Small farms and spraying contractors need to treat patches of crop that a tractor cannot reach, or would crush, without sending people in with knapsack sprayers. They need an agricultural spraying drone with several rotors that takes five litres, flies a planned route by itself and comes back for refilling. A technical centre will build and support it, so its flight hardware and software must be open.

One person carries it from a pickup to the field edge. Getting it ready, filling it, changing the battery and packing it away must need no tools, and the propellers stay on in transport. Anyone standing beside it must be able to cut all power from outside. It works in dust and drifting spray, which must stay out of the electronics. It lands on rough ground, sometimes hard and with a full tank. It is a middle-priced working machine: cost matters, but reliability in the field comes first.

| Target or limit | Value |
|---|---|
| Yearly volume | 20 |
| Liquid load | 5 L, about 5 kg |
| Flight that sprays out a full tank | at least 12 min, landing with a fifth of the charge left |
| Time to spray 5 L | at most 5 min, at 2.8 bar |
| Treated strip from 1.5 m height | at least 2 m |
| Mass with battery, tank empty | at most 10 kg |
| Packed size | at most 1,000 × 600 × 600 mm |
| Hard landing, full tank | 3 g |
| Battery voltage, to suit the chargers in hand | 22.2 V |

**Design reasoning**

**Lifting five litres**

The liquid weighs 5 kg. My dry budget is 7.5 kg, but a piece-by-piece estimate comes to about 8.5 kg, so I size everything for 13.5 kg at take-off, or 132 N.

Six rotors hover at 22 N each. On a 457 mm propeller I estimate 0.49 N·m at 4,950 rpm, which is 254 W at the shaft. A direct-drive motor of 340 rpm/V gives 60 / (2π × 340) = 0.028 N·m per ampere, so 20 A holds 0.55 N·m. That margin is thin, but hover torque falls as the tank empties. Full throttle should give 41 N per rotor, 246 N in all, or 1.86 times the weight. The shaft runs in two 6 × 13 × 5 mm ball bearings 16 mm apart, for which 41 N is a light load. Four of these rotors would each have to hold 33 N and 0.74 N·m, beyond the motor's continuous torque, so motor, controller and propeller would all go up a size.

A laden hover draws about 90 A. Current goes roughly with mass to the power 1.5, so it averages 67 A while the tank empties and then drops to 45 A. With a 16 Ah pack and a fifth kept back, 4.4 min of spraying uses 4.9 Ah, and the other 7.9 Ah lasts 10.5 min: about 15 min in all. Hovering with a full tank throughout would give only 8.5 min.

**A ladder that folds**

Six radial arms are the usual answer, but all six must fold, and they meet where the tank and box want to be. I use a ladder instead: two rails with three rotors each, joined by two cross tubes 240 mm apart. Only the four end rotors fold, and the cross tubes carry tank and box. Motors 580 mm apart leave 123 mm between propeller tips. Rails 840 mm apart leave 383 mm between the middle discs, and the box stands up through that gap. Rails at 700 mm would leave 243 mm, only 15 mm from each blade tip to the box's wall, and the lid's screw lugs would stand over a disc.

The frame tubes are 22 × 1 mm 7075-T6. At full thrust an end rotor puts 41 N × 460 mm = 18.9 N·m into the rail. Its weakest section is at the 4 mm peg holes of the middle motor mount: 18.9 N·m / 251 mm³ = 75 MPa, far below yield even with the stress rise at a hole. A cross tube sees 61.5 N × 325 mm = 20 N·m, about 62 MPa. Carbon tube would save roughly 0.3 kg, but the mass limit doesn't need it, and aluminium is simply sawn and drilled in a jig.

Arms that pull off would need a power connector at each joint, so I fold them and leave the wires whole. The moment at the joint is 41 N × 383 mm = 15.7 N·m. If the hinge pins carried it, each 16 mm pin would see about 1 kN at its ends, and its play would show at the motor. So a fluted sleeve works as a union nut: its flange bears behind the root's head, and its M30 × 1.5 thread draws the tip's face onto the root's. A hardened link and two 3 mm pins only guide the arm once the sleeve is off.

The weak point is hand tightening. About 4 N·m gives some 0.8 kN, while keeping the faces shut all round at full thrust would take at least 15.7 N·m / 4.4 mm = 3.6 kN. So the faces begin to part at 0.8 kN × 4.4 mm = 3.5 N·m, below the 8.4 N·m of a laden hover, and the sleeve then carries the pull, at about 16 MPa. It is strong enough, but the joint's stiffness and wear need testing. Faces that part in every laden hover can also let the sleeve work loose in flight, so before release it must get a catch that is freed by hand. That catch has to hold the sleeve wherever hand tightening leaves it: the flutes lie 36° apart, which is 0.15 mm of thread, so one that drops into them could let the faces gape by as much.

The two arms at one end overlap when folded, so one goes to 98° and the other to 89°, side by side in spring clips. With the middle blades parked along the rails, the width is 840 + 54 = 894 mm. The feet set the other side: 2 × (120 + 332 sin 22° + 10) = 509 mm. The satellite antenna tops out at 538 mm.

**Landing hard**

At 3 g each of four feet takes 99 N. The legs splay 22°, so 37 N acts across a leg, 210 mm below its sleeve. In 10 × 1 mm tube that is 7.8 N·m / 58 mm³ = 135 MPa. All of it on one foot would be about 540 MPa, and that leg would bend, so one cross bolt releases a leg tube for replacement. Each foot also bends its cross tube by at most 99 N × 243 mm = 24 N·m, about 75 MPa, and twists it by 99 N × 124 mm = 12.3 N·m. A pin in the clamp takes this into the tube, and a bonded collar on the tee takes it from there.

**Carrying and spraying the liquid**

The tank is white HDPE with 3 mm walls, hung under the deck by two straps. A nose at one end brings the filler out beyond the box. The filler's tube reaches 68 mm below the roof, and trapped air stops the filling there, at 5 L. A full neck presses that air to about 8.5 mbar, so the roof valve opens outward only at 12 mbar. It lets air in at 5 mbar as the pump draws. A leaking valve would let the tank overfill, so its wall must get a 5 L mark to fill by, and the girth strap, which hides that level, must sit lower. There is air space above the liquid and no baffle, so slosh needs a flight test.

A diaphragm pump on the tank's side feeds two fan nozzles of 0.57 L/min each at 2.8 bar. They hang from the cross tubes within the middle rotors' downwash. A boom reaching out past the rails would widen the strip, but it would have to fold as well to stay within the packed length. Suction hose is 8 × 6 mm and pressure hose 6 × 4 mm. The runs to the nozzles are tied along the outside of the cross tubes, apart from the wires.

**Current and wires**

Six motors at 35 A and the pump at 3 A can ask 213 A. The pack gives 16 Ah × 15C = 240 A, and the main connectors take 180 A continuously and 400 A at peak. Each motor has a 40 A controller in its mount and a 40 A fuse on the power board. Without a main fuse, a short between isolator and board would be stopped only by hand, with the red isolator key on the box's left wall, and one between the battery's socket and the isolator only by the battery plug under the lid. So a slow 150 A fuse is taped to the pack's side, in its plus lead and ahead of the plug; each pack needs its own. A laden hover loads it to 60%, and short bursts of 213 A to 142%. It is bought to melt within 5 s at 450 A, where the copper of the 8 AWG wire gains about 20 K/s: from 80 °C it ends near 180 °C, and silicone insulation bears 200 °C. A melted fuse stops all six rotors, so bursts at full throttle are to be tested, and so are weaker faults, which melt it more slowly. The pack's short-circuit current is still to be had from its maker, and must lie below the 2,000 A that the fuse has to break. The wires run inside cross tubes, tees, rails and folds, with slack in the arms for folding.

**Making twenty a year**

Tees, motor mounts, saddles, box and lid are sintered PA12: odd shapes, no tooling, and few enough that moulds would not pay. Fold bodies and leg sleeves are turned from 6061. Deck, shelf and plates are laser-cut. Only the tank has a mould, a rotational one, which asks for large radii and an even wall; its openings are cut afterwards. The filler neck and the bosses are turned HDPE, welded in.

The ladder is bonded on a flat table, with draw cords laid in the tubes. Folds and legs follow, then nozzles, deck and tank, and the hoses are leak-tested. The box goes on next, the looms are plugged in, and the motor stations come last, with the propellers at the very end. In service the shelf lifts out by six screws, and the controllers unplug.

**Against the brief**

- Liquid load, 5 L: met by the fill level; the first tank is to be checked by measure.
- Flight time: 15 min worked out against 12, if spraying starts at once and never pauses; to be tested. Emptied evenly over the flight, the tank allows only 12.8 Ah / 67 A = 11.5 min, so routes must spray early or the pack must grow.
- Spraying time: met, 5 / 1.14 = 4.4 min at 2.8 bar.
- Strip of 2 m: I expect about 2.5 m; to be tested.
- Mass: met by estimate, 8.5 kg against 10, though over my own budget.
- Packed size: met, 894 × 509 × 538 mm with the propellers on; carrying it alone is to be tried.
- 3 g landing: the tubes hold on four feet; the bonded and printed joints are to be tested. Rough ground stays open, since one foot taking it all bends its leg: the worst share must be worked out, and leg and clamp pin sized for it.
- 22.2 V: met.
- No tools: met, except for draining. Lock sleeves, filler cap, lid screws, straps and battery plug all work by hand. Draining the tank before packing does need a hexagon key, so its plug must get a finger grip.
- Power cut from outside: missed while the propellers turn, met by the key only with them at rest. It sits some 650 mm in from the outer edge of the end discs, so while they turn the motors must first be stopped by radio. Before release the key must be made reachable from beyond the discs, with nothing that can touch a blade or draw it in flight, and its connector tested at breaking the current of running motors.
- Open hardware and software: met by the choice of autopilot; route flying is to be tested. So is the return for refilling, which must go by spraying time, as the tank has no level sensor.
- Dust and spray: missed outside the box, where the radio receiver and the controllers' plugs are unsealed and must get covers. The box has a gasket, grommets and a membrane vent; to be tested. The motors have only bearing shields and varnish, and will need rinsing and replacing sooner.
- Volume of 20: met without tooling, apart from the tank's mould.
- Cost: not costed; the parts list must be priced before release.

If a rotor is lost in flight, the autopilot is set to give up heading and land at once: with the opposite rotor idling, 4 × 41 = 164 N still carries 132 N. But control is to be tested on a tether, and until that is shown the aircraft could fall on someone.

Several changes needed before release are not in the model yet: its lock sleeves have no catch, its key is still on the box's left wall, its receiver and controller plugs have no covers, its drain plug has no grip, and its tank has no mark, with the girth strap still over that level.

design.py (build123d, millimetres) builds the pieces and their assembly, and ends with product, the parts list, where each made piece names the folder of its shop programs. Its other words: bodies: what moves as one, the first standing still; joins: how the copies of a body hold; joints: a tree, each at 0 in the pose drawn; after: joints that move first; holds_by: the pair that keeps a setting, or hand, or load; stops: copies that meet at the end of a range; loops: pins that close a linkage; couples: gears, screws, belts and cables; springs: their two ends; cables: drawn only; order: each copy with the way it comes from, and how far; show: about six seconds of the product at work; comes_out: pulls right out; along: threaded on before the wire is fixed; bends: pressed aside as the other moves; carries: the load of its use; yearly: how many are made in a year; spec: the ratings, loads, sizes and flows of such a product; turn: leaves its place by turning; drives: what moves each axis; tools: tool points with their payload; balances: it walks, flies, swims or balances. Part 1 of 4:

FILE: design.py
"""Five-litre spraying hexacopter: a ladder frame of tubes with six rotors, four folding arms, a box above and a strapped tank below."""

import functools
import math

from build123d import *


TUBE_D, TUBE_WALL, TUBE_Z = 22, 1, 318
MOTOR_PITCH, RAIL_Y, CROSS_X = 580, 420, 120
SEAT_D = TUBE_D + 0.1  # bore of every clamp and bonded socket; a slit lets a printed one open or close by 0.35
SLIT, LEAD_IN = 1.2, 0.5
ARM_OVERHANG = 38  # tube beyond an end motor
WIRE_HOLE, TEE_HOLE, PEG_HOLE = 11, 13, 4
M3_CLEAR, RIVET_HOLE = 3.4, 3.3
KEY_HOLE, KEY_L = 3.1, 5  # pins that clock the bonded joints and stop short of the wires
INSERT_D, INSERT_L, INSERT_DEPTH = 4, 5, 6.5

# ---- Tee between rail and cross tube
TEE_W, TEE_H, TEE_BACK = 24, 34, 13
TEE_BOLT_X, TEE_BOLT_Y = 6.5, -15.5
SPIGOT_D, SPIGOT_L, SPIGOT_BORE, SPIGOT_PIN = 19.7, 26, 13, 27
TEE_COLLAR_D, TEE_COLLAR_L = 28, 10  # bonded round the cross tube's end, it takes the legs' twist off the spigot's root
LINER_D, LINER_WALL, LINER_FROM = 12.7, 1, 7  # keeps the wires off the edge of the rail's hole
CROSS_L = 2 * (RAIL_Y - TEE_BACK)

# ---- Folding joint: x runs outward from the parting face, y toward the middle of the aircraft
# The lock sleeve is a union nut: its flange bears behind the root's head, and its thread draws the tip's face onto the root's
FOLD_X, SLEEVE_D = 197, 25
ROOT_END, ROOT_RIVET, TIP_END, TIP_RIVET, ROOT_SEAM, SEAM_W, SEAM_D = -62, -50, 57, 46, -24, 1, 24
ROOT_FLOOR, TIP_FLOOR = -28, 21  # where the tubes stop
ROOT_HOLLOW_D, ROOT_HOLLOW_END, FOLD_BORE, MOUTH_R = 18, -15, 11, 1.5
HEAD_D, HEAD_L = 28.2, 10  # of root and tip
DRILL_POINT = 0.3  # length of a drill's cone, in diameters
LOCK_THREAD, LOCK_PITCH, THREAD_FROM, THREAD_TO = 30, 1.5, 10.5, 18  # M30 x 1.5
RING_D, RING_CORD, GROOVE_W = 22.5, 1.5, 2.1
LOCK_D, LOCK_FROM, LOCK_TO = 35, -14, 17.5
LOCK_BORE, FLANGE_BORE, RELIEF_D, RELIEF_FROM = 28.4, 25.1, 30.4, 7.5
LOCK_CLEAR, LOCK_BACK = 22.5, 32.6  # travel that frees the hinge, and that ends at the rivet's head
FLUTES, FLUTE_D, FLUTE_DEPTH = 10, 6, 1
HINGE_X, HINGE_Y, PIN_D, PIN_L, PIN_HOLE = 4, 9, 3, 16, 3.05
TIP_FLAT = 12  # lets the tip swing
LINK_T, LINK_W, SLOT_W, SLOT_DEPTH, LINK_RUN = 7.8, 6.6, 7.9, 8.5, 3.2  # the eyes are wide enough for the faces to close first
INNER_FOLD, OUTER_FOLD = 98, 89  # the two arms of one end fold side by side
CLIP_Y, CLIP_W, CLIP_T, CLIP_BACK, CLIP_MOUTH = 140, 12, 0.7, 17, 18  # spring clips that hold the folded arms
POST_COLLAR_D, POST_H, POST_PILOT = 28, 10, 2.3
RAIL_L = 2 * (FOLD_X + ROOT_FLOOR)
ARM_FROM = FOLD_X + TIP_FLOOR - MOTOR_PITCH  # measured from the motor

# ---- Motor mount, two equal halves: -y is the outer side, with the bay for the speed controller
MOUNT_L, MOUNT_W, MOUNT_IN, MOUNT_OUT = 74, 40, 9.5, 12.5
PAD_D, PAD_Z, CROWN_W, CROWN_Z = 50, 14.5, 16, 14
AIR_WINDOW, AIR_BRIDGE, VENT_PCD, PLATE_VENT_D, PLATE_BORE, PLATE_ARM = 43, 10, 37, 6, 12, 8  # the motor breathes through its plate and the mount
MOUNT_BOLT_X, MOUNT_BOLT_Y = 30, 16
JAW_X, JAW_L = 31, 10
APRON_L, APRON_Y, APRON_T, APRON_STEP, BAY_L, APRON_RIM = 80, -27, 3, 6.5, 50, 2
ESC_L, ESC_T, ESC_H, ESC_Y, TAPE_T = 46, 9, 17, -20.5, 1
BULLET_D, PLUS_BULLET_D, BULLET_GRIP, BULLET_L, PHASE_Y, PHASE_PITCH = 3.5, 4, 6, 3, -22.5, 4.3  # its plugs; plus is thicker, so that it fits one way only
SMALL_PLUG = (5.4, 4.2, 4)  # JST-GH, three ways: width, height, depth

# ---- Outrunner and propeller
MOTOR_D, MOTOR_H, MOTOR_PCD = 54, 30, 25  # four M3 on a 25 circle
BELL_FROM, BELL_TO, HUB_D = 4.5, 24.5, 20
STATOR_D, STATOR_FROM, STATOR_TO, TEETH, POLES = 47, 9, 21, 18, 24
STEM_D, MAGNET_IN, MAGNET_OUT, SHAFT_D = 18, 23.8, 25.6, 6
BEARING_D, BEARING_W, BEARING_Z = 13, 5, (2, 18)  # 686
PROP_D, PROP_HUB_D, PROP_HUB_H, PROP_BORE, PROP_SCREWS = 457, 22, 4, 4, 12  # two M3 at 12 centres
PROP_PLATE_D, PROP_PLATE_T = 21, 2
BLADE = [  # radius, chord, thickness, twist, height of the middle, sweep
    (8, 14, 3.2, 0, 2, 0), (22, 17, 3.2, 4, 2, 0), (40, 29, 3.2, 14, 1.6, -2), (62, 42, 3.2, 17, 0.4, -5), (92, 42, 2.8, 13, 1.2, -5),
    (130, 36, 2.3, 10, 2.1, -4), (170, 29, 1.8, 8, 2.6, -3), (204, 21, 1.4, 7, 3, -2), (221, 14, 1.1, 6, 3, -2), (PROP_D / 2, 6, 0.8, 6, 3, -3)]
AEROFOIL = [(-0.5, -0.15), (-0.2, 0.3), (0.15, 0.5), (0.42, 0.27), (0.5, -0.1), (0.42, -0.38), (0.15, -0.42), (-0.2, -0.33), (-0.5, -0.33)]  # in chords and thicknesses
PROP_ANGLES = (6, 0, 110, 0, 71, 114)  # rotors 1, 3 and 5 turn clockwise

# ---- Legs: sizes along a leg count down from the cross tube's centre
LEG_Y, LEG_SPLAY = 338, 22
COLLAR_D, CLAMP_W, CLAMP_SOCKET, CLAMP_REACH, CLAMP_BOLT, SOCKET_PLAY = 30, 20, 22, 42, 32, 0.3
EAR_W, EAR_X, EAR_H, EAR_BOLT, CLAMP_WAIST, CLAMP_FILLET, CAP_CREST = 11, 21.5, 8, 16.5, 15, 5, 6
LEG_SLEEVE_D, LEG_SLEEVE_FROM, LEG_SLEEVE_TO, LEG_SLEEVE_BORE = 16, 14, 122, 13
KNUCKLE_D, KNUCKLE_FROM, KNUCKLE_TO, LEG_BOLT = 19, 103, 119, 111
LEG_D, LEG_WALL, LEG_FROM, LEG_L, FOOT_D = 10, 1, 77, 255, 20
FOOT_AT = (TUBE_Z - FOOT_D / 2) / math.cos(math.radians(LEG_SPLAY))

# ---- Saddles and deck
SADDLE_Y, SADDLE_W, SADDLE_LIP, SADDLE_FOOT, SADDLE_CHEEK = 95, 20, 44, 277, 112
SADDLE_BOLT_X, SADDLE_EAR_H, PAD_T = 18, 14, 2
DECK_Z, SHEET_T, DECK_L, DECK_W = 333, 2, 230, 212
DECK_SCREW_X, BOX_SCREW_X = 56, 100
DECK_TOP = DECK_Z + SHEET_T

# ---- Tank and straps
TANK_W, TANK_L, TANK_BOTTOM, TANK_TOP, TANK_R, TANK_WALL = 176, 300, 148, 308, 22, 3
NOSE_Y, NOSE_W, NOSE_Z = 219, 58, 213  # a tapered nose at the far end carries the filler clear of the box
SUMP_W, SUMP_L, SUMP_DEPTH = 30, 70, 6  # its flat floor, in the middle of the tank
RECESSES = [(0, 186, 86, 50, 12, 5), (-57, 188, 24, 24, 10, 4), (57, 188, 24, 24, 10, 4)]  # x, z, width, height, radius, depth
FILLER_AT, FILLER_HOLE, FILLER_THREAD, FILLER_PITCH, FILLER_BORE = (0, 190), 45, 52, 2, 40  # M52 x 2
NECK_FLANGE_D, FLANGE_T, NECK_THREAD_FROM, NECK_H, NECK_RELIEF_D = 58, 3, 7, 19, 49
FILL_DEPTH = 68  # the neck reaches down to the level of 5 L, where the trapped air stops the fill
VENT_AT, VENT_D, UMBRELLA_D = (0, 146), 4, 10  # that air breathes through a valve in the roof
CAP_D, CAP_FROM, CAP_THREAD_TO, CAP_ROOF, CAP_TOP, CAP_RELIEF_D = 60, 8, 16.7, 20.7, 24, 53
CAP_FLUTES, CAP_FLUTE_L = 12, 10
OUTLET_AT, OUTLET_HOLE, OUTLET_D, OUTLET_H, OUTLET_DEPTH, DIP_GAP = (0, 0), 16, 24, 4, 18, 4
DRAIN_AT, DRAIN_FLANGE_T, DRAIN_HEAD_D, DRAIN_HEAD_H = (0, 22), 2, 15, 2.5
G18_D, G18_PITCH, G18_CORE, G18_DEPTH = 9.73, 0.907, 8.8, 8  # G1/8
STRAP_T, STRAP_W, STRAP_Y, GIRTH_W, GIRTH_Z = 1.5, 25, 65, 32, 229
CORE_X, CORE_Y = TANK_W / 2 - TANK_R, TANK_L / 2 - TANK_R  # centres of the tank's edge radii

# ---- Pump, hoses and nozzles
PUMP_X, PUMP_Z, PUMP_D, PUMP_END, PUMP_HEAD = -118, 211, 40, -42, 22
CRANK_Y, CRANK_THROW, INLET_Z, INLET_END, OUTLET_TOP = 43, 1, 20, 80, 40
CRADLE_FROM, CRADLE_TO, CRADLE_T, CRADLE_RING, CRADLE_BOLT_Z = -34, 16, 2, 46, -26
HOSE_D, SUCTION_D, HOSE_WALL, HOSE_BEND, HOSE_GRIP = 6, 8, 1, 15, 12
HOSE_TEE_X, HOSE_TURN_Y, HOSE_MEETS_Y, HOSE_TIE_YS, TIE_W, TIE_T = 25, 121, 170, (200, 260), 3.6, 1
NOZZLE_PORT_Z, NOZZLE_PORT_L, NOZZLE_PORT_TURN = -28, 24, 225
ELBOW_H, ELBOW_REACH, HOSE_TEE_ARM, SUCTION_BEND, FILTER_L, FILTER_AT = 15, 23.5, 18, 24, 46, 48
NOZZLE_Y, HANGER_W, HANGER_L, HANGER_TOP, HANGER_BOTTOM = 366, 22, 56, 26, -17
HANGER_BOLT_X, HANGER_SEAT, NOZZLE_FLANGE_T = 18, 14, 4
VALVE_Z, VALVE_SEAT, VALVE_END, VALVE_LIFT, VALVE_BITE = -49, 18, 41, 2, 0.5
NOZZLE_END, SPRAY_CAP_FROM, SPRAY_CAP_TO, TIP_Z = -84, -69, -97, -102

# ---- Box, lid and mast
BOX_Z, BOX_TOP, BOX_WALL, BOX_RIM = 338, 430, 2, 6
BOX_L, BOX_W, BOX_TAPER, BOX_CATCH = 240, 220, 4, 2.5  # at the rim; narrower by the taper each side at the floor
LID_Z, LID_T, LID_H, LID_SKIRT, LID_PLAY = 432, 2, 15, 3, 0.3
GASKET_T, GASKET_W = 3, 5  # foam, squeezed by a third
HOOK_X, HOOK_L, HOOK_CATCH = 60, 30, 2  # the lid hooks under the near rim
LUG_X, LUG_Y, LUG_W, LUG_T = 55, 124, 14, 4  # and two thumb screws draw its far side down
LUG_Z = LID_Z + LID_T - LID_H
FLOOR_Z = BOX_Z + BOX_WALL
WALL_LEAN = math.degrees(math.atan((BOX_TAPER - BOX_CATCH) / (BOX_TOP - BOX_RIM - BOX_Z)))
PORT_X, PORT_YS, PORT_D, PUMP_PORT, PUMP_PORT_D = 88, (-24, 0, 24), 20, (-100, -43), 14  # each hole passes the plugs of its leads
POWER_WIRE, THROTTLE_WIRE, WIRE_ACROSS, THROTTLE_ACROSS, PUMP_WIRE, PUMP_ACROSS, MAIN_WIRE = 3, 2, 3.6, 7, 2, 1.6, 6.3
RECEIVER_X, RECEIVER_Z, RECEIVER_H, RECEIVER_HOLE_Z, RECEIVER_HOLE_D, RECEIVER_WIRE, BREATHER = -42, 394, 34, 346, 7, 1.6, (42, 412)
BUTTON_AT, ANTENNA_HOLE, ANTENNA_HOLE_D, ANTENNA_WIRE = (14, 405), (-38, 402), 16, 3.4  # y and z on the left wall
ISOLATOR_AT, ISOLATOR_PAD = (66, 398), (58, 28)  # likewise
MAST_X, MAST_Y, MAST_D, MAST_FROM, MAST_L = -135, -68, 6, 396, 120
MAST_PAD_X, MAST_FOOT_Z, MAST_FOOT_H, MAST_SCREW_Y = -121, 404, 22, 11
ANTENNA_D, ANTENNA_Z, ANTENNA_H, PLATFORM_D, PLATFORM_H, MAST_TIE_Z = 58, 519, 19, 26, 12, 492

# ---- Inside the box
BOARD_T, POWER_BOARD_Z, POWER_BOARD_L, POWER_BOARD_W = 2, 346, 90, 136
POWER_HOLES = [(x, y) for x in (-38, 38) for y in (-46, 46)]
AUX_Y, THROTTLE_STEP, SOCKET_OVERHANG, PLUG_L, PLUG_GRIP, PLUG_TIGHT = 58, 12, 2, 9, 6, 0.04
LAND_X, LAND_Y = 15, 56  # the two main wires are soldered on here: plus on the left
SOCKETS = {"XT60": (16, 8.4, 18), "PH2": (6, 4.8, 7.6), "XT30": (10, 5.2, 15.5), "XH8": (22.4, 6, 10), "XH4": (12.4, 6, 10)}  # width, height, length
SOCKET_PINS = {"XT60": [(2, 7.2, 16.4, 2.7)], "PH2": [(2, 2, 6.25, 0.75)], "XT30": [(2, 5, 14.1, 1.9)],
               "XH8": [(8, 2.5, 9.2, 0.95)], "XH4": [(4, 2.5, 9.2, 0.95)]}  # rows: count, pitch, distance behind the mouth, hole
MAIN_SOCKET, MAIN_FLANGE, MAIN_NOSE, MAIN_SCREWS, MAIN_POLES = (36, 18, 26), (54, 24, 3), 6, 46, 18  # QS10: width, height, length; the flange's back lies a nose behind the mouth
MAIN_PLUG_L, MAIN_GRIP = 20, 12
BULKHEAD_X, BULKHEAD_Y, BULKHEAD_T, BATTERY_SOCKET_X, BATTERY_SOCKET_Z = 63, 54, 3, 78, 400
SHELF_Z, SHELF_SPINE, SHELF_L, SHELF_W, WING_END = 362, 98, 224, 196, -1
SHELF_POSTS = [(x, y) for x in (-43, 43) for y in (-85, 85)]
WING_POSTS = [(-108, -6), (108, -6)]  # a key reaches all six screws, so that the shelf lifts out with all that it carries
SHELF_TOP = SHELF_Z + SHEET_T
BATTERY, BATTERY_STRAP_Y, BATTERY_STRAP_W = (76, 190, 60), 46, 20
MAIN_FUSE, MAIN_FUSE_Y = (13, 44, 14), -6  # on the pack's right side, between the straps
WING_X, WING_Y, STANDOFF_H, DAMPER_H, DAMPER_NECK = 78, -56, 10, 8, 5
PUMP_BOARD_L, PUMP_BOARD_W, PUMP_BOARD_HOLES, PUMP_SOCKET_X = 64, 84, (54, 74), 15
# Sockets on the boards: kind, turn of the mouth from +x, distance of the board's edge, place along that edge
POWER_SOCKETS = [*[(kind, turn, POWER_BOARD_L / 2, y + beside) for kind, beside in (("XT60", 0), ("PH2", THROTTLE_STEP)) for turn in (0, 180) for y in PORT_YS],
                 ("XT30", 180, POWER_BOARD_L / 2, -AUX_Y), ("XH8", 270, POWER_BOARD_W / 2, 0)]
PUMP_SOCKETS = [("XT30", 90, PUMP_BOARD_W / 2, -PUMP_SOCKET_X), ("XT30", 90, PUMP_BOARD_W / 2, PUMP_SOCKET_X), ("XH4", 90, PUMP_BOARD_W / 2, 0)]
PILOT, PILOT_PLATE, DAMPER_GRID = (44, 84, 15), (64, 84), (54, 70)
PILOT_PORTS = {"motors": (-11, -32), "receiver": (11, -32), "antenna": (-11, -14), "supply": (11, -14), "radio": (-11, 30), "arming": (11, 30)}
RADIO_AT, RADIO = (92, 76), (40, 26, 12)

UP, DOWN = (Align.CENTER, Align.CENTER, Align.MIN), (Align.CENTER, Align.CENTER, Align.MAX)


def outline(points, plane=Plane.XY):
    """A closed polygon on a plane."""
    with BuildSketch(plane) as sketch:
        with BuildLine():
            Polyline(*points, close=True)
        make_face()
    return sketch.sketch


def bore(start, end, d, mode=Mode.SUBTRACT):
    """A round hole between two points of the piece that is being built."""
    run = Vector(end) - Vector(start)
    add(Solid.make_cylinder(d / 2, run.length, Plane(start, z_dir=run)), mode=mode)


def boss(start, end, d):
    bore(start, end, d, Mode.ADD)


def block(xs, ys, zs, mode=Mode.ADD):
    """A box between two values on each axis."""
    low, size = zip(*((min(pair), abs(pair[1] - pair[0])) for pair in (xs, ys, zs)))
    add(Solid.make_box(*size, Plane(low)), mode=mode)


def lead_in(mouth, inward, d):
    """The chamfer at the mouth of a bore."""
    add(Solid.make_cone(d / 2 + LEAD_IN, d / 2 - LEAD_IN, 2 * LEAD_IN, Plane(mouth, z_dir=inward)), mode=Mode.SUBTRACT)


def seat(axis, length, d=SEAT_D):
    """A bore through the origin with a lead-in at both ends."""
    end = axis.direction * length / 2
    bore(-end, end, d)
    lead_in(end, -end, d)
    lead_in(-end, end, d)


def drill_all(holes):
    """Holes given as (mouth, direction, diameter, depth)."""
    for mouth, along, d, depth in holes:
        bore(mouth, Vector(mouth) + Vector(along) * depth, d)


# ---- Tubes

R = TUBE_D / 2
STATION_HOLES = [((0, -R, 0), (0, 1, 0), WIRE_HOLE, R), *[((x, 0, R), (0, 0, -1), PEG_HOLE, TUBE_D) for x in (-JAW_X, JAW_X)]]
RAIL_HOLES = STATION_HOLES + [hole for s in (-1, 1) for hole in (
    ((s * CROSS_X, R, 0), (0, -1, 0), TEE_HOLE, R), ((s * (FOLD_X + ROOT_RIVET), -R, 0), (0, 1, 0), RIVET_HOLE, R))]
ARM_HOLES = STATION_HOLES + [((FOLD_X + TIP_RIVET - MOTOR_PITCH, -R, 0), (0, 1, 0), RIVET_HOLE, R)]
LEG_FRAME = Rot(0, -LEG_SPLAY, 0)
LEG_UP = Plane(LEG_FRAME).z_dir
CROSS_HOLES = [
    *[((-R, y, 0), (1, 0, 0), WIRE_HOLE, R) for y in PORT_YS],
    *[(LEG_UP * R + (0, s * LEG_Y, 0), -LEG_UP, KEY_HOLE, R) for s in (-1, 1)],
    *[((0, s * (RAIL_Y - SPIGOT_PIN), R), (0, 0, -1), KEY_HOLE, R) for s in (-1, 1)]]
LEG_HOLES = [((0, -LEG_D / 2, -LEG_BOLT), (0, 1, 0), M3_CLEAR, LEG_D)]


def tube(plane, length, holes, d=TUBE_D, wall=TUBE_WALL):
    with BuildPart() as piece:
        with BuildSketch(plane):
            Circle(d / 2)
            Circle(d / 2 - wall, mode=Mode.SUBTRACT)
        extrude(amount=length)
        drill_all(holes)
    return piece.part


def make_centre_rail():
    return tube(Plane.YZ.offset(-RAIL_L / 2), RAIL_L, RAIL_HOLES)


def make_arm_tube():
    return tube(Plane.YZ.offset(ARM_FROM), ARM_OVERHANG - ARM_FROM, ARM_HOLES)


def make_cross_tube():
    return tube(Plane.XZ.offset(-CROSS_L / 2), CROSS_L, CROSS_HOLES)


def make_leg_tube():
    return tube(Plane.XY.offset(-LEG_FROM - LEG_L), LEG_L, LEG_HOLES, LEG_D, LEG_WALL)


def make_tube_plug():
    with BuildPart() as plug:
        grip = R - TUBE_WALL + 0.3
        revolve(outline([(2, 0), (2, R - 1), (1, R), (0, R), (0, grip), (-4, grip), (-5, R - 1.6), (-5, R - 2.5), (0, R - 2.5), (0, 0)]), Axis.X)
    return plug.part


def make_wire_bush():
    """Lines a wire hole in a tube, whose crest lies at z = 0."""
    r = WIRE_HOLE / 2
    with BuildPart() as bush:
        revolve(outline([(r - 0.9, 1), (r + 1.5, 1), (r + 1.5, 0), (r, 0), (r, -2.8), (r + 0.3, -2.8), (r - 0.3, -3.6), (r - 0.9, -3.6)], Plane.XZ), Axis.Z)
    return bush.part


def make_tee():
    with BuildPart() as tee:
        with BuildSketch():
            with Locations((0, (TEE_BACK + TEE_BOLT_Y) / 2)):
                Rectangle(TEE_W, TEE_BACK - TEE_BOLT_Y)
            with Locations((0, TEE_BOLT_Y)):
                Rectangle(2 * TEE_BOLT_X, 7)
                with GridLocations(2 * TEE_BOLT_X, 0, 2, 1):
                    Circle(TEE_W / 2 - TEE_BOLT_X)  # bolt columns
        extrude(amount=TEE_H / 2, both=True)
        end = TEE_BACK + SPIGOT_L
        revolve(outline([(0, TEE_BACK), (SPIGOT_D / 2, TEE_BACK), (SPIGOT_D / 2, end - 1), (SPIGOT_D / 2 - 1, end), (0, end)]), Axis.Y)
        inner, outer, mouth = (TUBE_D + SOCKET_PLAY) / 2, TEE_COLLAR_D / 2, TEE_BACK + TEE_COLLAR_L
        revolve(outline([(inner, TEE_BACK), (outer, TEE_BACK), (outer, mouth), (inner + LEAD_IN, mouth), (inner, mouth - LEAD_IN)]), Axis.Y)
        seat(Axis.X, TEE_W)
        bore((0, 0, 0), (0, end, 0), SPIGOT_BORE)
        bore((0, SPIGOT_PIN, 0), (0, SPIGOT_PIN, R), KEY_HOLE)
        block((-TEE_W, TEE_W), (-TEE_W, 0), (-SLIT / 2, SLIT / 2), Mode.SUBTRACT)
        for x in (-TEE_BOLT_X, TEE_BOLT_X):
            bore((x, TEE_BOLT_Y, -TEE_H), (x, TEE_BOLT_Y, TEE_H), M3_CLEAR)
    return tee.part


def make_tee_liner():
    """Goes through the spigot into the rail."""
    r, end = LINER_D / 2, TEE_BACK + SPIGOT_L
    with BuildPart() as liner:
        revolve(outline([(r - LINER_WALL, LINER_FROM), (r, LINER_FROM), (r, end), (r + 2, end), (r + 2, end + 1.5), (r - LINER_WALL, end + 1.5)]), Axis.Y)
        fillet(liner.edges().filter_by(GeomType.CIRCLE).filter_by(lambda e: e.radius < r - LINER_WALL / 2), 0.6 * LINER_WALL)
    return liner.part


# ---- Folding joint; profiles are (x, radius)

FUNNEL_L = DRILL_POINT * (ROOT_HOLLOW_D - FOLD_BORE)
ROOT_OUTSIDE = [(ROOT_END, SLEEVE_D / 2 - 0.3), (ROOT_END + 0.3, SLEEVE_D / 2), (-HEAD_L, SLEEVE_D / 2), (-HEAD_L, HEAD_D / 2), (-0.3, HEAD_D / 2), (0, HEAD_D / 2 - 0.3)]
ROOT_GROOVES = [(ROOT_SEAM - SEAM_W, ROOT_SEAM, SEAM_D), (-HEAD_L - GROOVE_W, -HEAD_L, RING_D)]
ROOT_INSIDE = [(ROOT_END, SEAT_D / 2 + LEAD_IN), (ROOT_END + LEAD_IN, SEAT_D / 2), (ROOT_FLOOR, SEAT_D / 2), (ROOT_FLOOR, ROOT_HOLLOW_D / 2),
               (ROOT_HOLLOW_END, ROOT_HOLLOW_D / 2), (ROOT_HOLLOW_END + FUNNEL_L, FOLD_BORE / 2), (0, FOLD_BORE / 2)]
TIP_OUTSIDE = [(0, HEAD_D / 2 - 0.3), (0.3, HEAD_D / 2), (THREAD_FROM, HEAD_D / 2), (THREAD_FROM + 0.8, LOCK_THREAD / 2), (THREAD_TO, LOCK_THREAD / 2),
               (THREAD_TO + 2, SLEEVE_D / 2), (TIP_END - 0.3, SLEEVE_D / 2), (TIP_END, SLEEVE_D / 2 - 0.3)]
TIP_INSIDE = [(TIP_END, SEAT_D / 2 + LEAD_IN), (TIP_END - LEAD_IN, SEAT_D / 2), (TIP_FLOOR, SEAT_D / 2), (TIP_FLOOR, ROOT_HOLLOW_D / 2), (TIP_FLOOR - FUNNEL_L, FOLD_BORE / 2), (0, FOLD_BORE / 2)]
LOCK_OUTSIDE = [(LOCK_FROM, LOCK_D / 2 - 1), (LOCK_FROM + 1, LOCK_D / 2), (LOCK_TO - 0.5, LOCK_D / 2), (LOCK_TO, LOCK_D / 2 - 0.5)]
LOCK_INSIDE = [(LOCK_TO, LOCK_THREAD / 2), (THREAD_FROM, LOCK_THREAD / 2), (THREAD_FROM, RELIEF_D / 2), (RELIEF_FROM, RELIEF_D / 2), (RELIEF_FROM, LOCK_BORE / 2),
               (-HEAD_L, LOCK_BORE / 2), (-HEAD_L, FLANGE_BORE / 2 + 0.3), (-HEAD_L - 0.5, FLANGE_BORE / 2), (LOCK_FROM, FLANGE_BORE / 2)]
FLUTE_CIRCLE = LOCK_D / 2 - FLUTE_DEPTH + FLUTE_D / 2


def mouth_of(piece):
    """The edge of the wire bore at the parting face."""
    return piece.edges().filter_by(GeomType.CIRCLE).filter_by(lambda e: abs(e.radius - FOLD_BORE / 2) + abs(e.arc_center.X) < 0.01)


def make_fold_root():
    with BuildPart() as root:
        revolve(outline(ROOT_OUTSIDE + ROOT_INSIDE[::-1]), Axis.X)
        fillet(mouth_of(root), MOUTH_R)
        for start, end, d in ROOT_GROOVES:
            revolve(outline([(start, d / 2), (end, d / 2), (end, LOCK_D), (start, LOCK_D)]), Axis.X, mode=Mode.SUBTRACT)
        block((-SLOT_DEPTH, 0), (0, LOCK_D), (-SLOT_W / 2, SLOT_W / 2), Mode.SUBTRACT)
        bore((-HINGE_X, HINGE_Y, -LOCK_D), (-HINGE_X, HINGE_Y, LOCK_D), PIN_HOLE)
        bore((ROOT_RIVET, 0, 0), (ROOT_RIVET, -LOCK_D, 0), RIVET_HOLE)
    return root.part


def make_fold_tip():
    with BuildPart() as tip:
        revolve(outline(TIP_OUTSIDE + TIP_INSIDE), Axis.X)
        fillet(mouth_of(tip), MOUTH_R)
        with BuildSketch():  # rounded about the hinge pin, with a flat that clears the root when the arm is folded
            with Locations((0, HINGE_Y)):
                Rectangle(THREAD_FROM, LOCK_D, align=Align.MIN)
            with Locations((HINGE_X, HINGE_Y)):
                Circle(HINGE_X, mode=Mode.SUBTRACT)
                Rectangle(THREAD_FROM, HINGE_X, align=Align.MIN, mode=Mode.SUBTRACT)
            with Locations((0, TIP_FLAT)):
                Rectangle(THREAD_FROM, LOCK_D, align=Align.MIN)
        extrude(amount=LOCK_D, both=True, mode=Mode.SUBTRACT)
        block((0, SLOT_DEPTH), (0, LOCK_D), (-SLOT_W / 2, SLOT_W / 2), Mode.SUBTRACT)
        bore((HINGE_X, HINGE_Y, -LOCK_D), (HINGE_X, HINGE_Y, LOCK_D), PIN_HOLE)
        bore((TIP_RIVET, 0, 0), (TIP_RIVET, -LOCK_D, 0), RIVET_HOLE)
    return tip.part


def make_lock_sleeve():
    with BuildPart() as sleeve:
        revolve(outline(LOCK_OUTSIDE + LOCK_INSIDE), Axis.X)
        with BuildSketch(Plane.YZ.offset(LOCK_TO)):
            with PolarLocations(FLUTE_CIRCLE, FLUTES):
                Circle(FLUTE_D / 2)
        extrude(amount=LOCK_FROM - LOCK_TO, mode=Mode.SUBTRACT)
    return sleeve.part


def make_fold_link():
    """Bonded and pinned in the root, so that only the tip swings."""
    with BuildPart() as link:
        with BuildSketch():
            with Locations((HINGE_X, 0)):
                Rectangle(HINGE_X + SLOT_DEPTH - 0.3, LINK_W, align=(Align.MAX, Align.CENTER))
                Circle(LINK_W / 2)
            with GridLocations(2 * HINGE_X, 0, 2, 1):
                Circle(LINK_RUN / 2, mode=Mode.SUBTRACT)
        extrude(amount=LINK_T)
    return link.part


def make_lock_ring():
    with BuildPart() as o_ring:
        Torus((RING_D + RING_CORD) / 2, RING_CORD / 2)
    return o_ring.part


def clip_place(fold):
    """The middle of an arm that is folded so far, where its clip holds it, from the post's place on the cross tube."""
    lean = math.radians(fold - 90)
    back = FOLD_X + HINGE_X - CROSS_X + (HINGE_Y - CLIP_BACK) / math.cos(lean) - (RAIL_Y - HINGE_Y - CLIP_Y) * math.tan(lean)
    return Pos(back, 0, 0) * Rot(0, 0, fold - 90) * Pos(CLIP_BACK, 0, 0)


def clip_post(fold):
    """Pinches a cross tube and holds a clip out to a folded arm; two lips keep the clip from turning."""
    clip = clip_place(fold)
    with BuildPart() as post:
        with BuildSketch(Plane.XZ):
            Circle(POST_COLLAR_D / 2)
            with Locations((-SADDLE_BOLT_X / 2 - 2.5, 0)):
                RectangleRounded(SADDLE_BOLT_X + 5, SADDLE_EAR_H, 1)
            Rectangle(clip.position.X - CLIP_BACK - 2, POST_H, align=(Align.MIN, Align.CENTER))
        extrude(amount=CLIP_W / 2, both=True)
        with Locations(clip * Pos(-CLIP_BACK, 0, 0)):
            with Locations((-2, 0, 0)):
                Box(7, CLIP_W + 4, POST_H)
            Box(4, CLIP_W + 0.4, POST_H, align=(Align.MIN, Align.CENTER, Align.CENTER), mode=Mode.SUBTRACT)
            Cylinder(POST_PILOT / 2, 11, rotation=(0, 90, 0), align=DOWN, mode=Mode.SUBTRACT)
        seat(Axis.Y, CLIP_W)
        block((-COLLAR_D, 0), (-CLIP_W, CLIP_W), (-SLIT / 2, SLIT / 2), Mode.SUBTRACT)
        bore((-SADDLE_BOLT_X, 0, -R), (-SADDLE_BOLT_X, 0, R), M3_CLEAR)
    return post.part


def make_short_clip_post():
    return clip_post(INNER_FOLD)


def make_long_clip_post():
    return clip_post(OUTER_FOLD)


def make_arm_clip():
    """Drawn about the arm that it holds, open to +x."""
    r, heel, throat = R + CLIP_T / 2, CLIP_T / 2 - CLIP_BACK, math.degrees(math.asin(CLIP_MOUTH / TUBE_D))
    with BuildPart() as clip:
        with BuildSketch(Plane.XZ):
            with BuildLine(mode=Mode.PRIVATE) as strip:
                jaw = CenterArc((0, 0), r, 145, throat - 145)
                Polyline((heel, 0), (heel, POST_H / 2 - 1), jaw @ 0)
                Line(jaw @ 1, jaw @ 1 + (5, 3))
                mirror(about=Plane.XZ)
            make_face(offset(strip.wire(), CLIP_T / 2, mode=Mode.PRIVATE).edges())
        extrude(amount=CLIP_W / 2, both=True)
        bore((-CLIP_BACK, 0, 0), (-R, 0, 0), RIVET_HOLE)
    return clip.part


# ---- Motor station

MOUNT_BOLT_GRID = GridLocations(2 * MOUNT_BOLT_X, 2 * MOUNT_BOLT_Y, 2, 2).local_locations
# Sockets in a speed controller, about its centre: three phases in one end; minus, throttle and plus toward the tube
PHASE_SOCKETS = [Pos(ESC_L / 2, PHASE_Y - ESC_Y, k * PHASE_PITCH) * Rot(0, 90, 0) for k in (-1, 0, 1)]
SUPPLY_SOCKETS = [Pos(x, ESC_T / 2, z) * Rot(-90, 0, 90) for x, z in ((-1.5, 2.5), (3.2, 0), (-1.5, -2.5))]


def make_mount_half():
    """Two of these are drawn onto the tube by four bolts, with a gap left between their jaws."""
    bay, wing, top = BAY_L / 2, APRON_L / 2, MOUNT_OUT + 0.5
    with BuildPart() as half:
        with BuildSketch(Plane.XY.offset(MOUNT_IN)):
            RectangleRounded(MOUNT_L, MOUNT_W, 2)
            Circle(PAD_D / 2)
        extrude(amount=MOUNT_OUT - MOUNT_IN)
        step = [(bay, MOUNT_IN), (bay, APRON_STEP), (wing, APRON_STEP), (wing, APRON_STEP + APRON_T), (bay + APRON_T, APRON_STEP + APRON_T), (bay + APRON_T, MOUNT_OUT)]
        extrude(outline(step + [(-x, z) for x, z in step[::-1]], Plane.XZ.offset(-APRON_Y)), -APRON_Y - MOUNT_W / 2 + 1, dir=(0, 1, 0))
        block((-bay, bay), (APRON_Y, APRON_Y + 1.6), (MOUNT_IN - 2.5, top))  # lip that keeps the speed controller in
        for s in (-1, 1):
            block((s * (JAW_X - JAW_L / 2), s * (JAW_X + JAW_L / 2)), (-MOUNT_W / 2, MOUNT_W / 2), (SLIT / 2, MOUNT_IN))
            block((s * (JAW_X - JAW_L / 2), s * MOUNT_L / 2), (-CROWN_W / 2, CROWN_W / 2), (MOUNT_IN, CROWN_Z))
            block((s * bay, s * JAW_X), (-MOUNT_W / 2, -MOUNT_W / 2 + 1.6), (APRON_STEP, MOUNT_IN))
            block((s * (wing - APRON_RIM), s * wing), (APRON_Y, APRON_Y + APRON_RIM), (SLIT / 2, APRON_STEP))  # end web of the apron
        seat(Axis.X, MOUNT_L)
        for x in (-JAW_X, JAW_X):
            boss((x, 0, R - TUBE_WALL - 0.5), (x, 0, MOUNT_OUT), PEG_HOLE - 0.3)  # pegs against twisting
        with Locations((0, 0, CROWN_Z)):
            with Locations(*MOUNT_BOLT_GRID):
                Hole(M3_CLEAR / 2)
        with BuildSketch(Plane.XY.offset(APRON_STEP)):  # rib under the pad's inner side
            Circle(PAD_D / 2)
            with Locations((0, MOUNT_BOLT_Y - 2)):
                Rectangle(PAD_D, PAD_D, align=(Align.CENTER, Align.MIN), mode=Mode.INTERSECT)
        extrude(amount=MOUNT_IN - APRON_STEP)
        with BuildSketch(Plane.XY.offset(CROWN_Z)):
            Circle(AIR_WINDOW / 2)
            Rectangle(AIR_WINDOW, AIR_BRIDGE, mode=Mode.SUBTRACT)
        extrude(amount=-CROWN_Z, mode=Mode.SUBTRACT)
    return half.part


def make_motor_plate():
    """The motor's screws clamp metal only; the mount's four bolts hold the plate by its arms."""
    with BuildPart() as plate:
        with BuildSketch() as plan:
            Circle(PAD_D / 2)
            with GridLocations(0, 2 * MOUNT_BOLT_Y, 1, 2):
                SlotCenterToCenter(2 * MOUNT_BOLT_X, PLATE_ARM)
            fillet(plan.vertices().filter_by(lambda v: abs(v.X) < PAD_D / 2 - 1), 2)
            Circle(PLATE_BORE / 2, mode=Mode.SUBTRACT)
            with PolarLocations(VENT_PCD / 2, 6, 30):
                Circle(PLATE_VENT_D / 2, mode=Mode.SUBTRACT)
            with Locations(*MOUNT_BOLT_GRID, *PolarLocations(MOTOR_PCD / 2, 4, 45).local_locations):
                Circle(M3_CLEAR / 2, mode=Mode.SUBTRACT)
        extrude(amount=PAD_Z - MOUNT_OUT)
    return plate.part


def make_speed_controller():
    with BuildPart() as controller:
        Box(ESC_L, ESC_T, ESC_H)
        fillet(controller.edges().filter_by(Axis.X), 1.5)
        for places, d in (([*PHASE_SOCKETS, SUPPLY_SOCKETS[0]], BULLET_D), ([SUPPLY_SOCKETS[2]], PLUS_BULLET_D)):
            with Locations(*places):
                Cylinder(d / 2, BULLET_GRIP, align=DOWN, mode=Mode.SUBTRACT)
        with Locations(SUPPLY_SOCKETS[1]):
            Box(*SMALL_PLUG, align=DOWN, mode=Mode.SUBTRACT)
    return controller.part


def make_controller_tape():
    with BuildPart() as tape:
        Box(ESC_L - 2, ESC_T - 1, TAPE_T, align=UP)
    return tape.part


def bullet_plug(d):
    r, sleeve = (d + PLUG_TIGHT) / 2, d / 2 + 0.35
    with BuildPart() as bullet:
        revolve(outline([(0, -BULLET_GRIP), (r - 0.5, -BULLET_GRIP), (r, 0.5 - BULLET_GRIP), (r, 0), (sleeve, 0), (sleeve, BULLET_L), (0, BULLET_L)], Plane.XZ), Axis.Z)
    return bullet.part


def make_small_plug():
    width, height, depth = SMALL_PLUG
    with BuildPart() as plug:
        with Locations((0, 0, -depth)):
            Box(width + PLUG_TIGHT, height + PLUG_TIGHT, depth + BULLET_L, align=UP)
    return plug.part


def make_motor_base():
    with BuildPart() as base:
        top = BEARING_Z[1] + BEARING_W
        revolve(outline([(0, 0), (21, 0), (24.5, 3), (24.5, 4), (15, 4), (15, 6), (STEM_D / 2, 6), (STEM_D / 2, top), (0, top)], Plane.XZ), Axis.Z)
        block((18, 25), (-5, 5), (0.4, 4))  # outlet of the three leads
        with Locations((0, 0, 4)):
            with PolarLocations(VENT_PCD / 2, 6, 30):
                Hole(2.4)  # cooling air
        with PolarLocations(MOTOR_PCD / 2, 4, 45):
            Cylinder(1.5, 6, align=UP, mode=Mode.SUBTRACT)
        bore((0, 0, 0), (0, 0, top), BEARING_D - 2)
        bore((0, 0, 0), (0, 0, BEARING_Z[0] + BEARING_W), BEARING_D)
        bore((0, 0, BEARING_Z[1]), (0, 0, top), BEARING_D)
    return base.part


def make_motor_stator():
    with BuildPart() as stator:
        with BuildSketch(Plane.XY.offset(STATOR_FROM)):
            Circle(STATOR_D / 2)
            Circle(STATOR_D / 2 - 1.2, mode=Mode.SUBTRACT)
            with PolarLocations(STATOR_D / 2, TEETH, 180 / TEETH):
                Rectangle(4, 1.6, mode=Mode.SUBTRACT)
            Circle(13.5)
            with PolarLocations(18, TEETH):
                Rectangle(9.6, 2.4)
            Circle(STEM_D / 2, mode=Mode.SUBTRACT)
        extrude(amount=STATOR_TO - STATOR_FROM)
    return stator.part


def make_motor_windings():
    middle, stack = (STATOR_FROM + STATOR_TO) / 2, STATOR_TO - STATOR_FROM
    with BuildPart() as windings:
        with BuildSketch(Plane.XY.offset(middle)):
            with PolarLocations(18, TEETH):
                Trapezoid(6.8, 7.6, 82, rotation=90)
        extrude(amount=stack / 2 + 2, both=True)
        revolve(outline([(16, STATOR_FROM - 2.6), (17.5, STATOR_FROM - 2.6), (17.5, STATOR_FROM - 1.5), (16, STATOR_FROM - 1.5)], Plane.XZ), Axis.Z)  # links between the coils
        with Locations((0, 0, middle)):
            with PolarLocations(18, TEETH):
                Box(9.6, 2.4, stack, mode=Mode.SUBTRACT)
    return windings.part


def make_motor_bell():
    with BuildPart() as bell:
        hub = BEARING_Z[1] + BEARING_W
        revolve(outline([(MAGNET_OUT, BELL_FROM), (MOTOR_D / 2, BELL_FROM), (MOTOR_D / 2, BELL_TO), (HUB_D / 2 + 2, MOTOR_H - 1.2), (HUB_D / 2, MOTOR_H), (SHAFT_D / 2, MOTOR_H),
                         (SHAFT_D / 2, hub), (4, hub), (4, hub + 0.8), (HUB_D / 2, hub + 0.8), (HUB_D / 2 + 1, MOTOR_H - 3.2), (MAGNET_OUT, BELL_TO - 1.2)], Plane.XZ), Axis.Z)
        with BuildSketch(Plane.XY.offset(MOTOR_H)):
            with PolarLocations(18.5, 6, 30):
                RectangleRounded(9, 11, 3)  # air windows between six spokes
        extrude(amount=BELL_TO - MOTOR_H - 2, mode=Mode.SUBTRACT)
        for s in (-1, 1):
            bore((s * PROP_SCREWS / 2, 0, MOTOR_H), (s * PROP_SCREWS / 2, 0, MOTOR_H - 5.5), 3)
    return bell.part


def make_motor_magnets():
    with BuildPart() as magnets:
        with BuildSketch(Plane.XY.offset(STATOR_FROM)):
            Circle(MAGNET_OUT)
            Circle(MAGNET_IN, mode=Mode.SUBTRACT)
            with PolarLocations(MAGNET_IN, POLES):
                Rectangle(2.8, 1.2, mode=Mode.SUBTRACT)
        extrude(amount=STATOR_TO - STATOR_FROM)
    return magnets.part


def make_motor_shaft():
    r, spigot, top = SHAFT_D / 2, PROP_BORE / 2 - 0.02, MOTOR_H + PROP_HUB_H + PROP_PLATE_T
    with BuildPart() as shaft:
        revolve(outline([(0, 0.3), (r, 0.3), (r, 1.3), (r - 0.5, 1.3), (r - 0.5, BEARING_Z[0]), (r, BEARING_Z[0]), (r, MOTOR_H), (spigot, MOTOR_H), (spigot, top - 0.5), (spigot - 0.5, top), (0, top)], Plane.XZ), Axis.Z)
    return shaft.part


def ring(inner, outer, height):
    with BuildPart() as piece:
        Cylinder(outer / 2, height, align=UP)
        Hole(inner / 2)
    return piece.part


def make_motor_circlip():
    with BuildPart() as clip:
        Cylinder(4.1, 0.7, align=DOWN)
        Hole(SHAFT_D / 2 - 0.5)
        block((0, 5), (-1, 1), (-1, 0), Mode.SUBTRACT)
    return clip.part


def make_bearing_outer_ring():
    return ring(8.3, BEARING_D, BEARING_W)


def make_bearing_inner_ring():
    return ring(SHAFT_D, 8.2, BEARING_W)


@functools.cache
def make_propeller_ccw():
    with BuildPart() as prop:
        for radius, chord, thick, twist, height, sweep in BLADE:
            with BuildSketch(Plane.YZ.offset(radius)):
                with BuildLine(Location((sweep, height), twist)):
                    Spline(*[(x * chord, z * thick) for x, z in AEROFOIL])
                    Line(*[(x * chord, z * thick) for x, z in (AEROFOIL[-1], AEROFOIL[0])])
                make_face()
        blade = loft()
        add(blade, rotation=(0, 0, 180))
        Cylinder(PROP_HUB_D / 2, PROP_HUB_H, align=UP)
        Hole(PROP_BORE / 2)
        with GridLocations(PROP_SCREWS, 0, 2, 1):
            Hole(1.6)
    return prop.part


def make_propeller_cw():
    return mirror(make_propeller_ccw(), Plane.XZ)


def make_propeller_plate():
    with BuildPart() as plate:
        with BuildSketch():
            Circle(PROP_PLATE_D / 2)
            Circle(PROP_BORE / 2 + 0.1, mode=Mode.SUBTRACT)
            with GridLocations(PROP_SCREWS, 0, 2, 1):
                Circle(M3_CLEAR / 2, mode=Mode.SUBTRACT)
        extrude(amount=PROP_PLATE_T)
    return plate.part


# ---- Leg; the sleeve's profiles are (radius, z)

LEG_SLEEVE_OUTSIDE = [(LEG_SLEEVE_D / 2 - LEAD_IN, -LEG_SLEEVE_FROM), (LEG_SLEEVE_D / 2, -LEG_SLEEVE_FROM - LEAD_IN), (LEG_SLEEVE_D / 2, -KNUCKLE_FROM), (KNUCKLE_D / 2, -KNUCKLE_FROM - 3),
                      (KNUCKLE_D / 2, -KNUCKLE_TO), (LEG_D / 2 + 1.5, -LEG_SLEEVE_TO)]
LEG_SOCKET_D, LEG_HOLLOW_TO, LEG_WEB_D = LEG_D + 0.1, LEG_FROM - 5, 8
LEG_SLEEVE_INSIDE = [(LEG_SOCKET_D / 2 + LEAD_IN, -LEG_SLEEVE_TO), (LEG_SOCKET_D / 2, LEAD_IN - LEG_SLEEVE_TO), (LEG_SOCKET_D / 2, -LEG_FROM), (LEG_WEB_D / 2, -LEG_FROM),
                     (LEG_WEB_D / 2, -LEG_HOLLOW_TO), (LEG_SLEEVE_BORE / 2, -LEG_HOLLOW_TO), (LEG_SLEEVE_BORE / 2, -LEG_SLEEVE_FROM)]
LEG_SLEEVE_HOLES = [((0, -d / 2, -at), (0, 1, 0), M3_CLEAR, d) for at, d in ((CLAMP_BOLT, LEG_SLEEVE_D), (LEG_BOLT, KNUCKLE_D))]


def clamp_half(side):
    """One half of a leg's split clamp, from the corners of its +x side; the leg runs down z."""
    corners = side + [(-x, z) for x, z in side[::-1]]
    with BuildPart() as half:
        with BuildSketch(Plane.XZ) as profile:
            Polygon(*corners, align=None)
            fillet(profile.vertices().filter_by(lambda v: abs(abs(v.X) - CLAMP_SOCKET / 2) < 0.01 and abs(v.Y) < CLAMP_REACH - 1), CLAMP_FILLET)
            Circle(SEAT_D / 2, mode=Mode.SUBTRACT)
        extrude(amount=CLAMP_W / 2, both=True)
    return half.part


LEG_SEAT_D = LEG_SLEEVE_D + 0.1


def make_leg_clamp():
    with BuildPart() as clamp:
        add(clamp_half([(CLAMP_SOCKET / 2, -CLAMP_REACH), (CLAMP_SOCKET / 2, -CLAMP_WAIST), (EAR_X, -EAR_H), (EAR_X, -SLIT / 2)]))
        for x in (-EAR_BOLT, EAR_BOLT):
            bore((x, 0, 0), (x, 0, -CLAMP_WAIST), 3)  # tapped M3
        bore((0, 0, -LEG_SLEEVE_FROM), (0, 0, -CLAMP_REACH), LEG_SEAT_D)
        lead_in((0, 0, -CLAMP_REACH), (0, 0, 1), LEG_SEAT_D)
        bore((0, -CLAMP_W, -CLAMP_BOLT), (0, CLAMP_W, -CLAMP_BOLT), M3_CLEAR)
    return clamp.part


def make_clamp_cap():
    with BuildPart() as cap:
        add(clamp_half([(EAR_X, SLIT / 2), (EAR_X, EAR_H), (CLAMP_SOCKET / 2, EAR_H), (CAP_CREST, COLLAR_D / 2)]))
        for x in (-EAR_BOLT, EAR_BOLT):
            bore((x, 0, 0), (x, 0, COLLAR_D), M3_CLEAR)
        bore((0, 0, 0), (0, 0, COLLAR_D), KEY_HOLE)
    return cap.part


def make_leg_sleeve():
    with BuildPart() as sleeve:
        revolve(outline(LEG_SLEEVE_OUTSIDE + LEG_SLEEVE_INSIDE, Plane.XZ), Axis.Z)
        drill_all(LEG_SLEEVE_HOLES)
    return sleeve.part


def make_foot():
    with BuildPart() as foot:
        Sphere(FOOT_D / 2)
        bore((0, 0, FOOT_AT - LEG_FROM - LEG_L), (0, 0, FOOT_D), 0.96 * LEG_D)
    return foot.part


# ---- Saddles, deck and box

def make_saddle():
    """Grips a cross tube, carries the deck on its top and takes the tank's edge in its hollow."""
    top, lip, cheek = DECK_Z - TUBE_Z, SADDLE_LIP - CROSS_X, SADDLE_CHEEK - CROSS_X
    corner, hollow, foot = (CORE_X - CROSS_X, TANK_TOP - TANK_R - TUBE_Z), TANK_R + PAD_T, SADDLE_FOOT - TUBE_Z
    with BuildPart() as saddle:
        with BuildSketch(Plane.XZ):
            with BuildLine():
                Polyline((corner[0], corner[1] + hollow), (lip, corner[1] + hollow), (lip, top), (0, top), (0, -R), (cheek, -R - 8), (cheek, foot), (corner[0] + hollow, foot), (corner[0] + hollow, corner[1]))
                CenterArc(corner, hollow, 0, 90)
            make_face()
            Circle(COLLAR_D / 2)
            with Locations((SADDLE_BOLT_X / 2 + 2.5, 0)):
                RectangleRounded(SADDLE_BOLT_X + 5, SADDLE_EAR_H, 1)
            with Locations((-44, 2)):
                SlotOverall(30, 11, mode=Mode.SUBTRACT)
            with Locations((-23, -11)):
                Circle(5, mode=Mode.SUBTRACT)
        extrude(amount=SADDLE_W / 2, both=True)
        seat(Axis.Y, SADDLE_W)
        block((0, COLLAR_D), (-SADDLE_W, SADDLE_W), (-SLIT / 2, SLIT / 2), Mode.SUBTRACT)
        bore((SADDLE_BOLT_X, 0, -R), (SADDLE_BOLT_X, 0, R), M3_CLEAR)
        for x in (DECK_SCREW_X - CROSS_X, BOX_SCREW_X - CROSS_X):
            bore((x, 0, top), (x, 0, top - INSERT_DEPTH), INSERT_D)
    return saddle.part


def make_tank_pad():
    """Lines a saddle's hollow; drawn about the centre of the tank's edge radius."""
    lip, foot, out = SADDLE_LIP - CORE_X, SADDLE_FOOT - TANK_TOP + TANK_R, TANK_R + PAD_T
    with BuildPart() as pad:
        with BuildSketch(Plane.XZ):
            with BuildLine():
                CenterArc((0, 0), out, 0, 90)
                Polyline((0, out), (lip, out), (lip, TANK_R), (0, TANK_R))
                CenterArc((0, 0), TANK_R, 0, 90)
                Polyline((TANK_R, 0), (TANK_R, foot), (out, foot), (out, 0))
            make_face()
        extrude(amount=SADDLE_W / 2, both=True)
    return pad.part

def make_deck():
    with BuildPart() as deck:
        with BuildSketch():
            RectangleRounded(DECK_L, DECK_W, 4)
            for x, width in ((0, 38), (-49.5, 37), (49.5, 37)):
                with Locations((x, 0)):
                    RectangleRounded(width, 146, 10, mode=Mode.SUBTRACT)  # lightening windows
            with GridLocations(2 * PORT_X, 0, 2, 1):
                RectangleRounded(PORT_D + 1, PORT_YS[2] - PORT_YS[0] + PORT_D + 1, 8, mode=Mode.SUBTRACT)
            with GridLocations(TANK_W + 2 * STRAP_T + 2, 2 * STRAP_Y, 2, 2):
                RectangleRounded(5, STRAP_W + 3, 1, mode=Mode.SUBTRACT)
            with Locations(PUMP_PORT):
                Circle(PUMP_PORT_D / 2, mode=Mode.SUBTRACT)
            with Locations((HOSE_TEE_X, CRANK_Y), *[(s * x, t * SADDLE_Y) for x in (DECK_SCREW_X, BOX_SCREW_X) for s in (-1, 1) for t in (-1, 1)]):
                Circle(M3_CLEAR / 2, mode=Mode.SUBTRACT)
        extrude(amount=SHEET_T)
    return deck.part


def on_wall(turn, half, along, z):
    """A place on the outside of the near wall (turn 0) or the left one (-90), its z pointing out."""
    return Rot(0, 0, turn) * Pos(along, BOX_TAPER - half, BOX_Z) * Rot(WALL_LEAN, 0, 0) * Pos(0, 0, z - BOX_Z) * Rot(90, 0, 0)


BOX_SCREWS = [(s * BOX_SCREW_X, t * SADDLE_Y) for s in (-1, 1) for t in (-1, 1)]
PORTS = [(s * PORT_X, s * y) for s in (1, -1) for y in PORT_YS]
RECEIVER, RECEIVER_PORT, BREATHER_PORT = (on_wall(0, BOX_W / 2, *at) for at in ((RECEIVER_X, RECEIVER_Z), (RECEIVER_X, RECEIVER_HOLE_Z), BREATHER))
BUTTON, ANTENNA_PORT = (on_wall(-90, BOX_L / 2, -y, z) for y, z in (BUTTON_AT, ANTENNA_HOLE))
# The two main sockets, at the backs of their flanges and open to their own +z: the battery's on a bulkhead, the isolator's outside
MAIN_SEATS = [Location(Plane((BATTERY_SOCKET_X, BULKHEAD_Y, BATTERY_SOCKET_Z), x_dir=(0, 0, 1), z_dir=(0, -1, 0))), Location(Plane((MAST_PAD_X, *ISOLATOR_AT), x_dir=(0, 1, 0), z_dir=(-1, 0, 0)))]
MAIN_SCREW_SPOTS = [place * Pos(s * MAIN_SCREWS / 2, 0, 0) for place in MAIN_SEATS for s in (-1, 1)]


def wall_rib(y, width):
    """Ties a pad on the left wall to floor and rim."""
    inner = MAST_PAD_X + 8
    extrude(outline([(inner, FLOOR_Z), (BOX_TAPER + 1 - BOX_L / 2, FLOOR_Z), (BOX_CATCH + 1 - BOX_L / 2, BOX_TOP - 1), (inner, BOX_TOP - 1)], Plane.XZ.offset(-y)), width / 2, both=True)


def make_box():
    neck, right, top = BOX_TOP - BOX_RIM, BOX_L / 2 - BOX_TAPER - 0.3, BOX_TOP - 2
    with BuildPart() as box:
        for z, less in ((BOX_Z, BOX_TAPER), (neck, BOX_CATCH)):
            with BuildSketch(Plane.XY.offset(z)):
                RectangleRounded(BOX_L - 2 * less, BOX_W - 2 * less, 3)
        loft(ruled=True)
        for z in (FLOOR_Z, neck):
            less = BOX_WALL + BOX_TAPER - (z - BOX_Z) * math.tan(math.radians(WALL_LEAN))
            with BuildSketch(Plane.XY.offset(z)):
                RectangleRounded(BOX_L - 2 * less, BOX_W - 2 * less, 1.5)
        loft(ruled=True, mode=Mode.SUBTRACT)
        with BuildSketch(Plane.XY.offset(neck)):
            RectangleRounded(BOX_L, BOX_W, 3)  # stiff rim for the gasket and the lid's hooks
            RectangleRounded(BOX_L - 2 * BOX_RIM, BOX_W - 2 * BOX_RIM, 1.5, mode=Mode.SUBTRACT)
        extrude(amount=BOX_RIM)
        chamfer(box.faces().sort_by(Axis.Z)[-1].outer_wire().edges(), LEAD_IN)
        for x, y in BOX_SCREWS + SHELF_POSTS:
            boss((x, y, DECK_TOP), (x, y, FLOOR_Z), 12)  # feet, so that the tank's straps pass under the floor
        for y in (-POWER_BOARD_W / 2 - 4, POWER_BOARD_W / 2 + 4):
            block((-POWER_BOARD_L / 2, POWER_BOARD_L / 2), (y - 1, y + 1), (FLOOR_Z, FLOOR_Z + 3))  # floor ribs
        for spots, z in ((POWER_HOLES, POWER_BOARD_Z), (SHELF_POSTS + WING_POSTS, SHELF_Z)):
            for x, y in spots:
                boss((x, y, FLOOR_Z), (x, y, z), 8)
                bore((x, y, z), (x, y, z - INSERT_DEPTH), INSERT_D)
        wall = BOX_W / 2 - BOX_CATCH - 1
        for x in (-LUG_X, LUG_X):  # lugs that the lid is screwed down on
            extrude(outline([(wall, LUG_Z), (LUG_Y + 5, LUG_Z), (LUG_Y + 5, LUG_Z - 9), (wall - 0.5, LUG_Z - 22)], Plane.YZ.offset(x)), 5, both=True)
            bore((x, LUG_Y, LUG_Z), (x, LUG_Y, LUG_Z - INSERT_DEPTH), INSERT_D)
        for y, z, width, height in ((MAST_Y, MAST_FOOT_Z, 32, MAST_FOOT_H), (*ISOLATOR_AT, *ISOLATOR_PAD)):
            block((MAST_PAD_X, MAST_PAD_X + 8), (y - width / 2, y + width / 2), (z - height / 2, z + height / 2))
            for s in (-1, 1):
                wall_rib(y + s * (width / 2 - 1.5), 3)
        for y in (MAST_Y - MAST_SCREW_Y, MAST_Y + MAST_SCREW_Y):
            bore((MAST_PAD_X, y, MAST_FOOT_Z), (MAST_PAD_X + INSERT_DEPTH, y, MAST_FOOT_Z), INSERT_D)
        back = BULKHEAD_Y + BULKHEAD_T
        block((BULKHEAD_X, right), (BULKHEAD_Y, back), (FLOOR_Z, top))  # bulkhead for the battery's socket, with its gusset
        block((BULKHEAD_X + 8, right - 8), (BULKHEAD_Y, back), (FLOOR_Z + 4, FLOOR_Z + 30), Mode.SUBTRACT)
        extrude(outline([(back, FLOOR_Z), (back + 30, FLOOR_Z), (back + 4, top), (back, top)], Plane.YZ.offset(BULKHEAD_X)), BOX_WALL)
        with Locations(*MAIN_SCREW_SPOTS):
            Cylinder(4, 8, align=DOWN)
            Cylinder(INSERT_D / 2, INSERT_DEPTH, align=DOWN, mode=Mode.SUBTRACT)
        with Locations(*MAIN_SEATS):
            Box(MAIN_SOCKET[0] + 0.6, MAIN_SOCKET[1] + 0.6, 10, align=DOWN, mode=Mode.SUBTRACT)
        for spots, d in ((BOX_SCREWS, M3_CLEAR), (PORTS, PORT_D), ([PUMP_PORT], PUMP_PORT_D)):
            for x, y in spots:
                bore((x, y, DECK_TOP), (x, y, FLOOR_Z), d)
        for place, d in ((RECEIVER_PORT, RECEIVER_HOLE_D), (BREATHER_PORT, 4), (BUTTON, 12.2), (ANTENNA_PORT, ANTENNA_HOLE_D)):
            with Locations(place):
                Cylinder(d / 2, 3 * BOX_WALL, mode=Mode.SUBTRACT)
    return box.part


def make_lid():
    """Drawn about the middle of its ceiling."""
    inner_l, inner_w, low = BOX_L + 2 * LID_PLAY, BOX_W + 2 * LID_PLAY, LID_T - LID_H
    wall, tip, catch = -inner_w / 2, HOOK_CATCH - BOX_W / 2, BOX_TOP - BOX_RIM - LID_Z
    with BuildPart() as lid:
        with BuildSketch(Plane.XY.offset(low)):
            RectangleRounded(inner_l + 2 * LID_SKIRT, inner_w + 2 * LID_SKIRT, 3)
        extrude(amount=LID_H)
        chamfer(lid.edges().group_by(Axis.Z)[-1], 0.8)
        with BuildSketch(Plane.XY.offset(low)):  # lugs, which lift it too
            with GridLocations(2 * LUG_X, 0, 2, 1), Locations((0, LUG_Y)):
                Circle(LUG_W / 2)
                Rectangle(LUG_W, LUG_Y - inner_w / 2, align=(Align.CENTER, Align.MAX))
                Circle(M3_CLEAR / 2 + 0.3, mode=Mode.SUBTRACT)
        extrude(amount=LUG_T)
        with BuildSketch():
            RectangleRounded(inner_l, inner_w, 2)
        extrude(amount=low, mode=Mode.SUBTRACT)
        for x in (-HOOK_X, HOOK_X):
            extrude(outline([(wall, catch), (tip, catch), (tip, catch - 1.5), (wall, low)], Plane.YZ.offset(x)), HOOK_L / 2, both=True)
    return lid.part
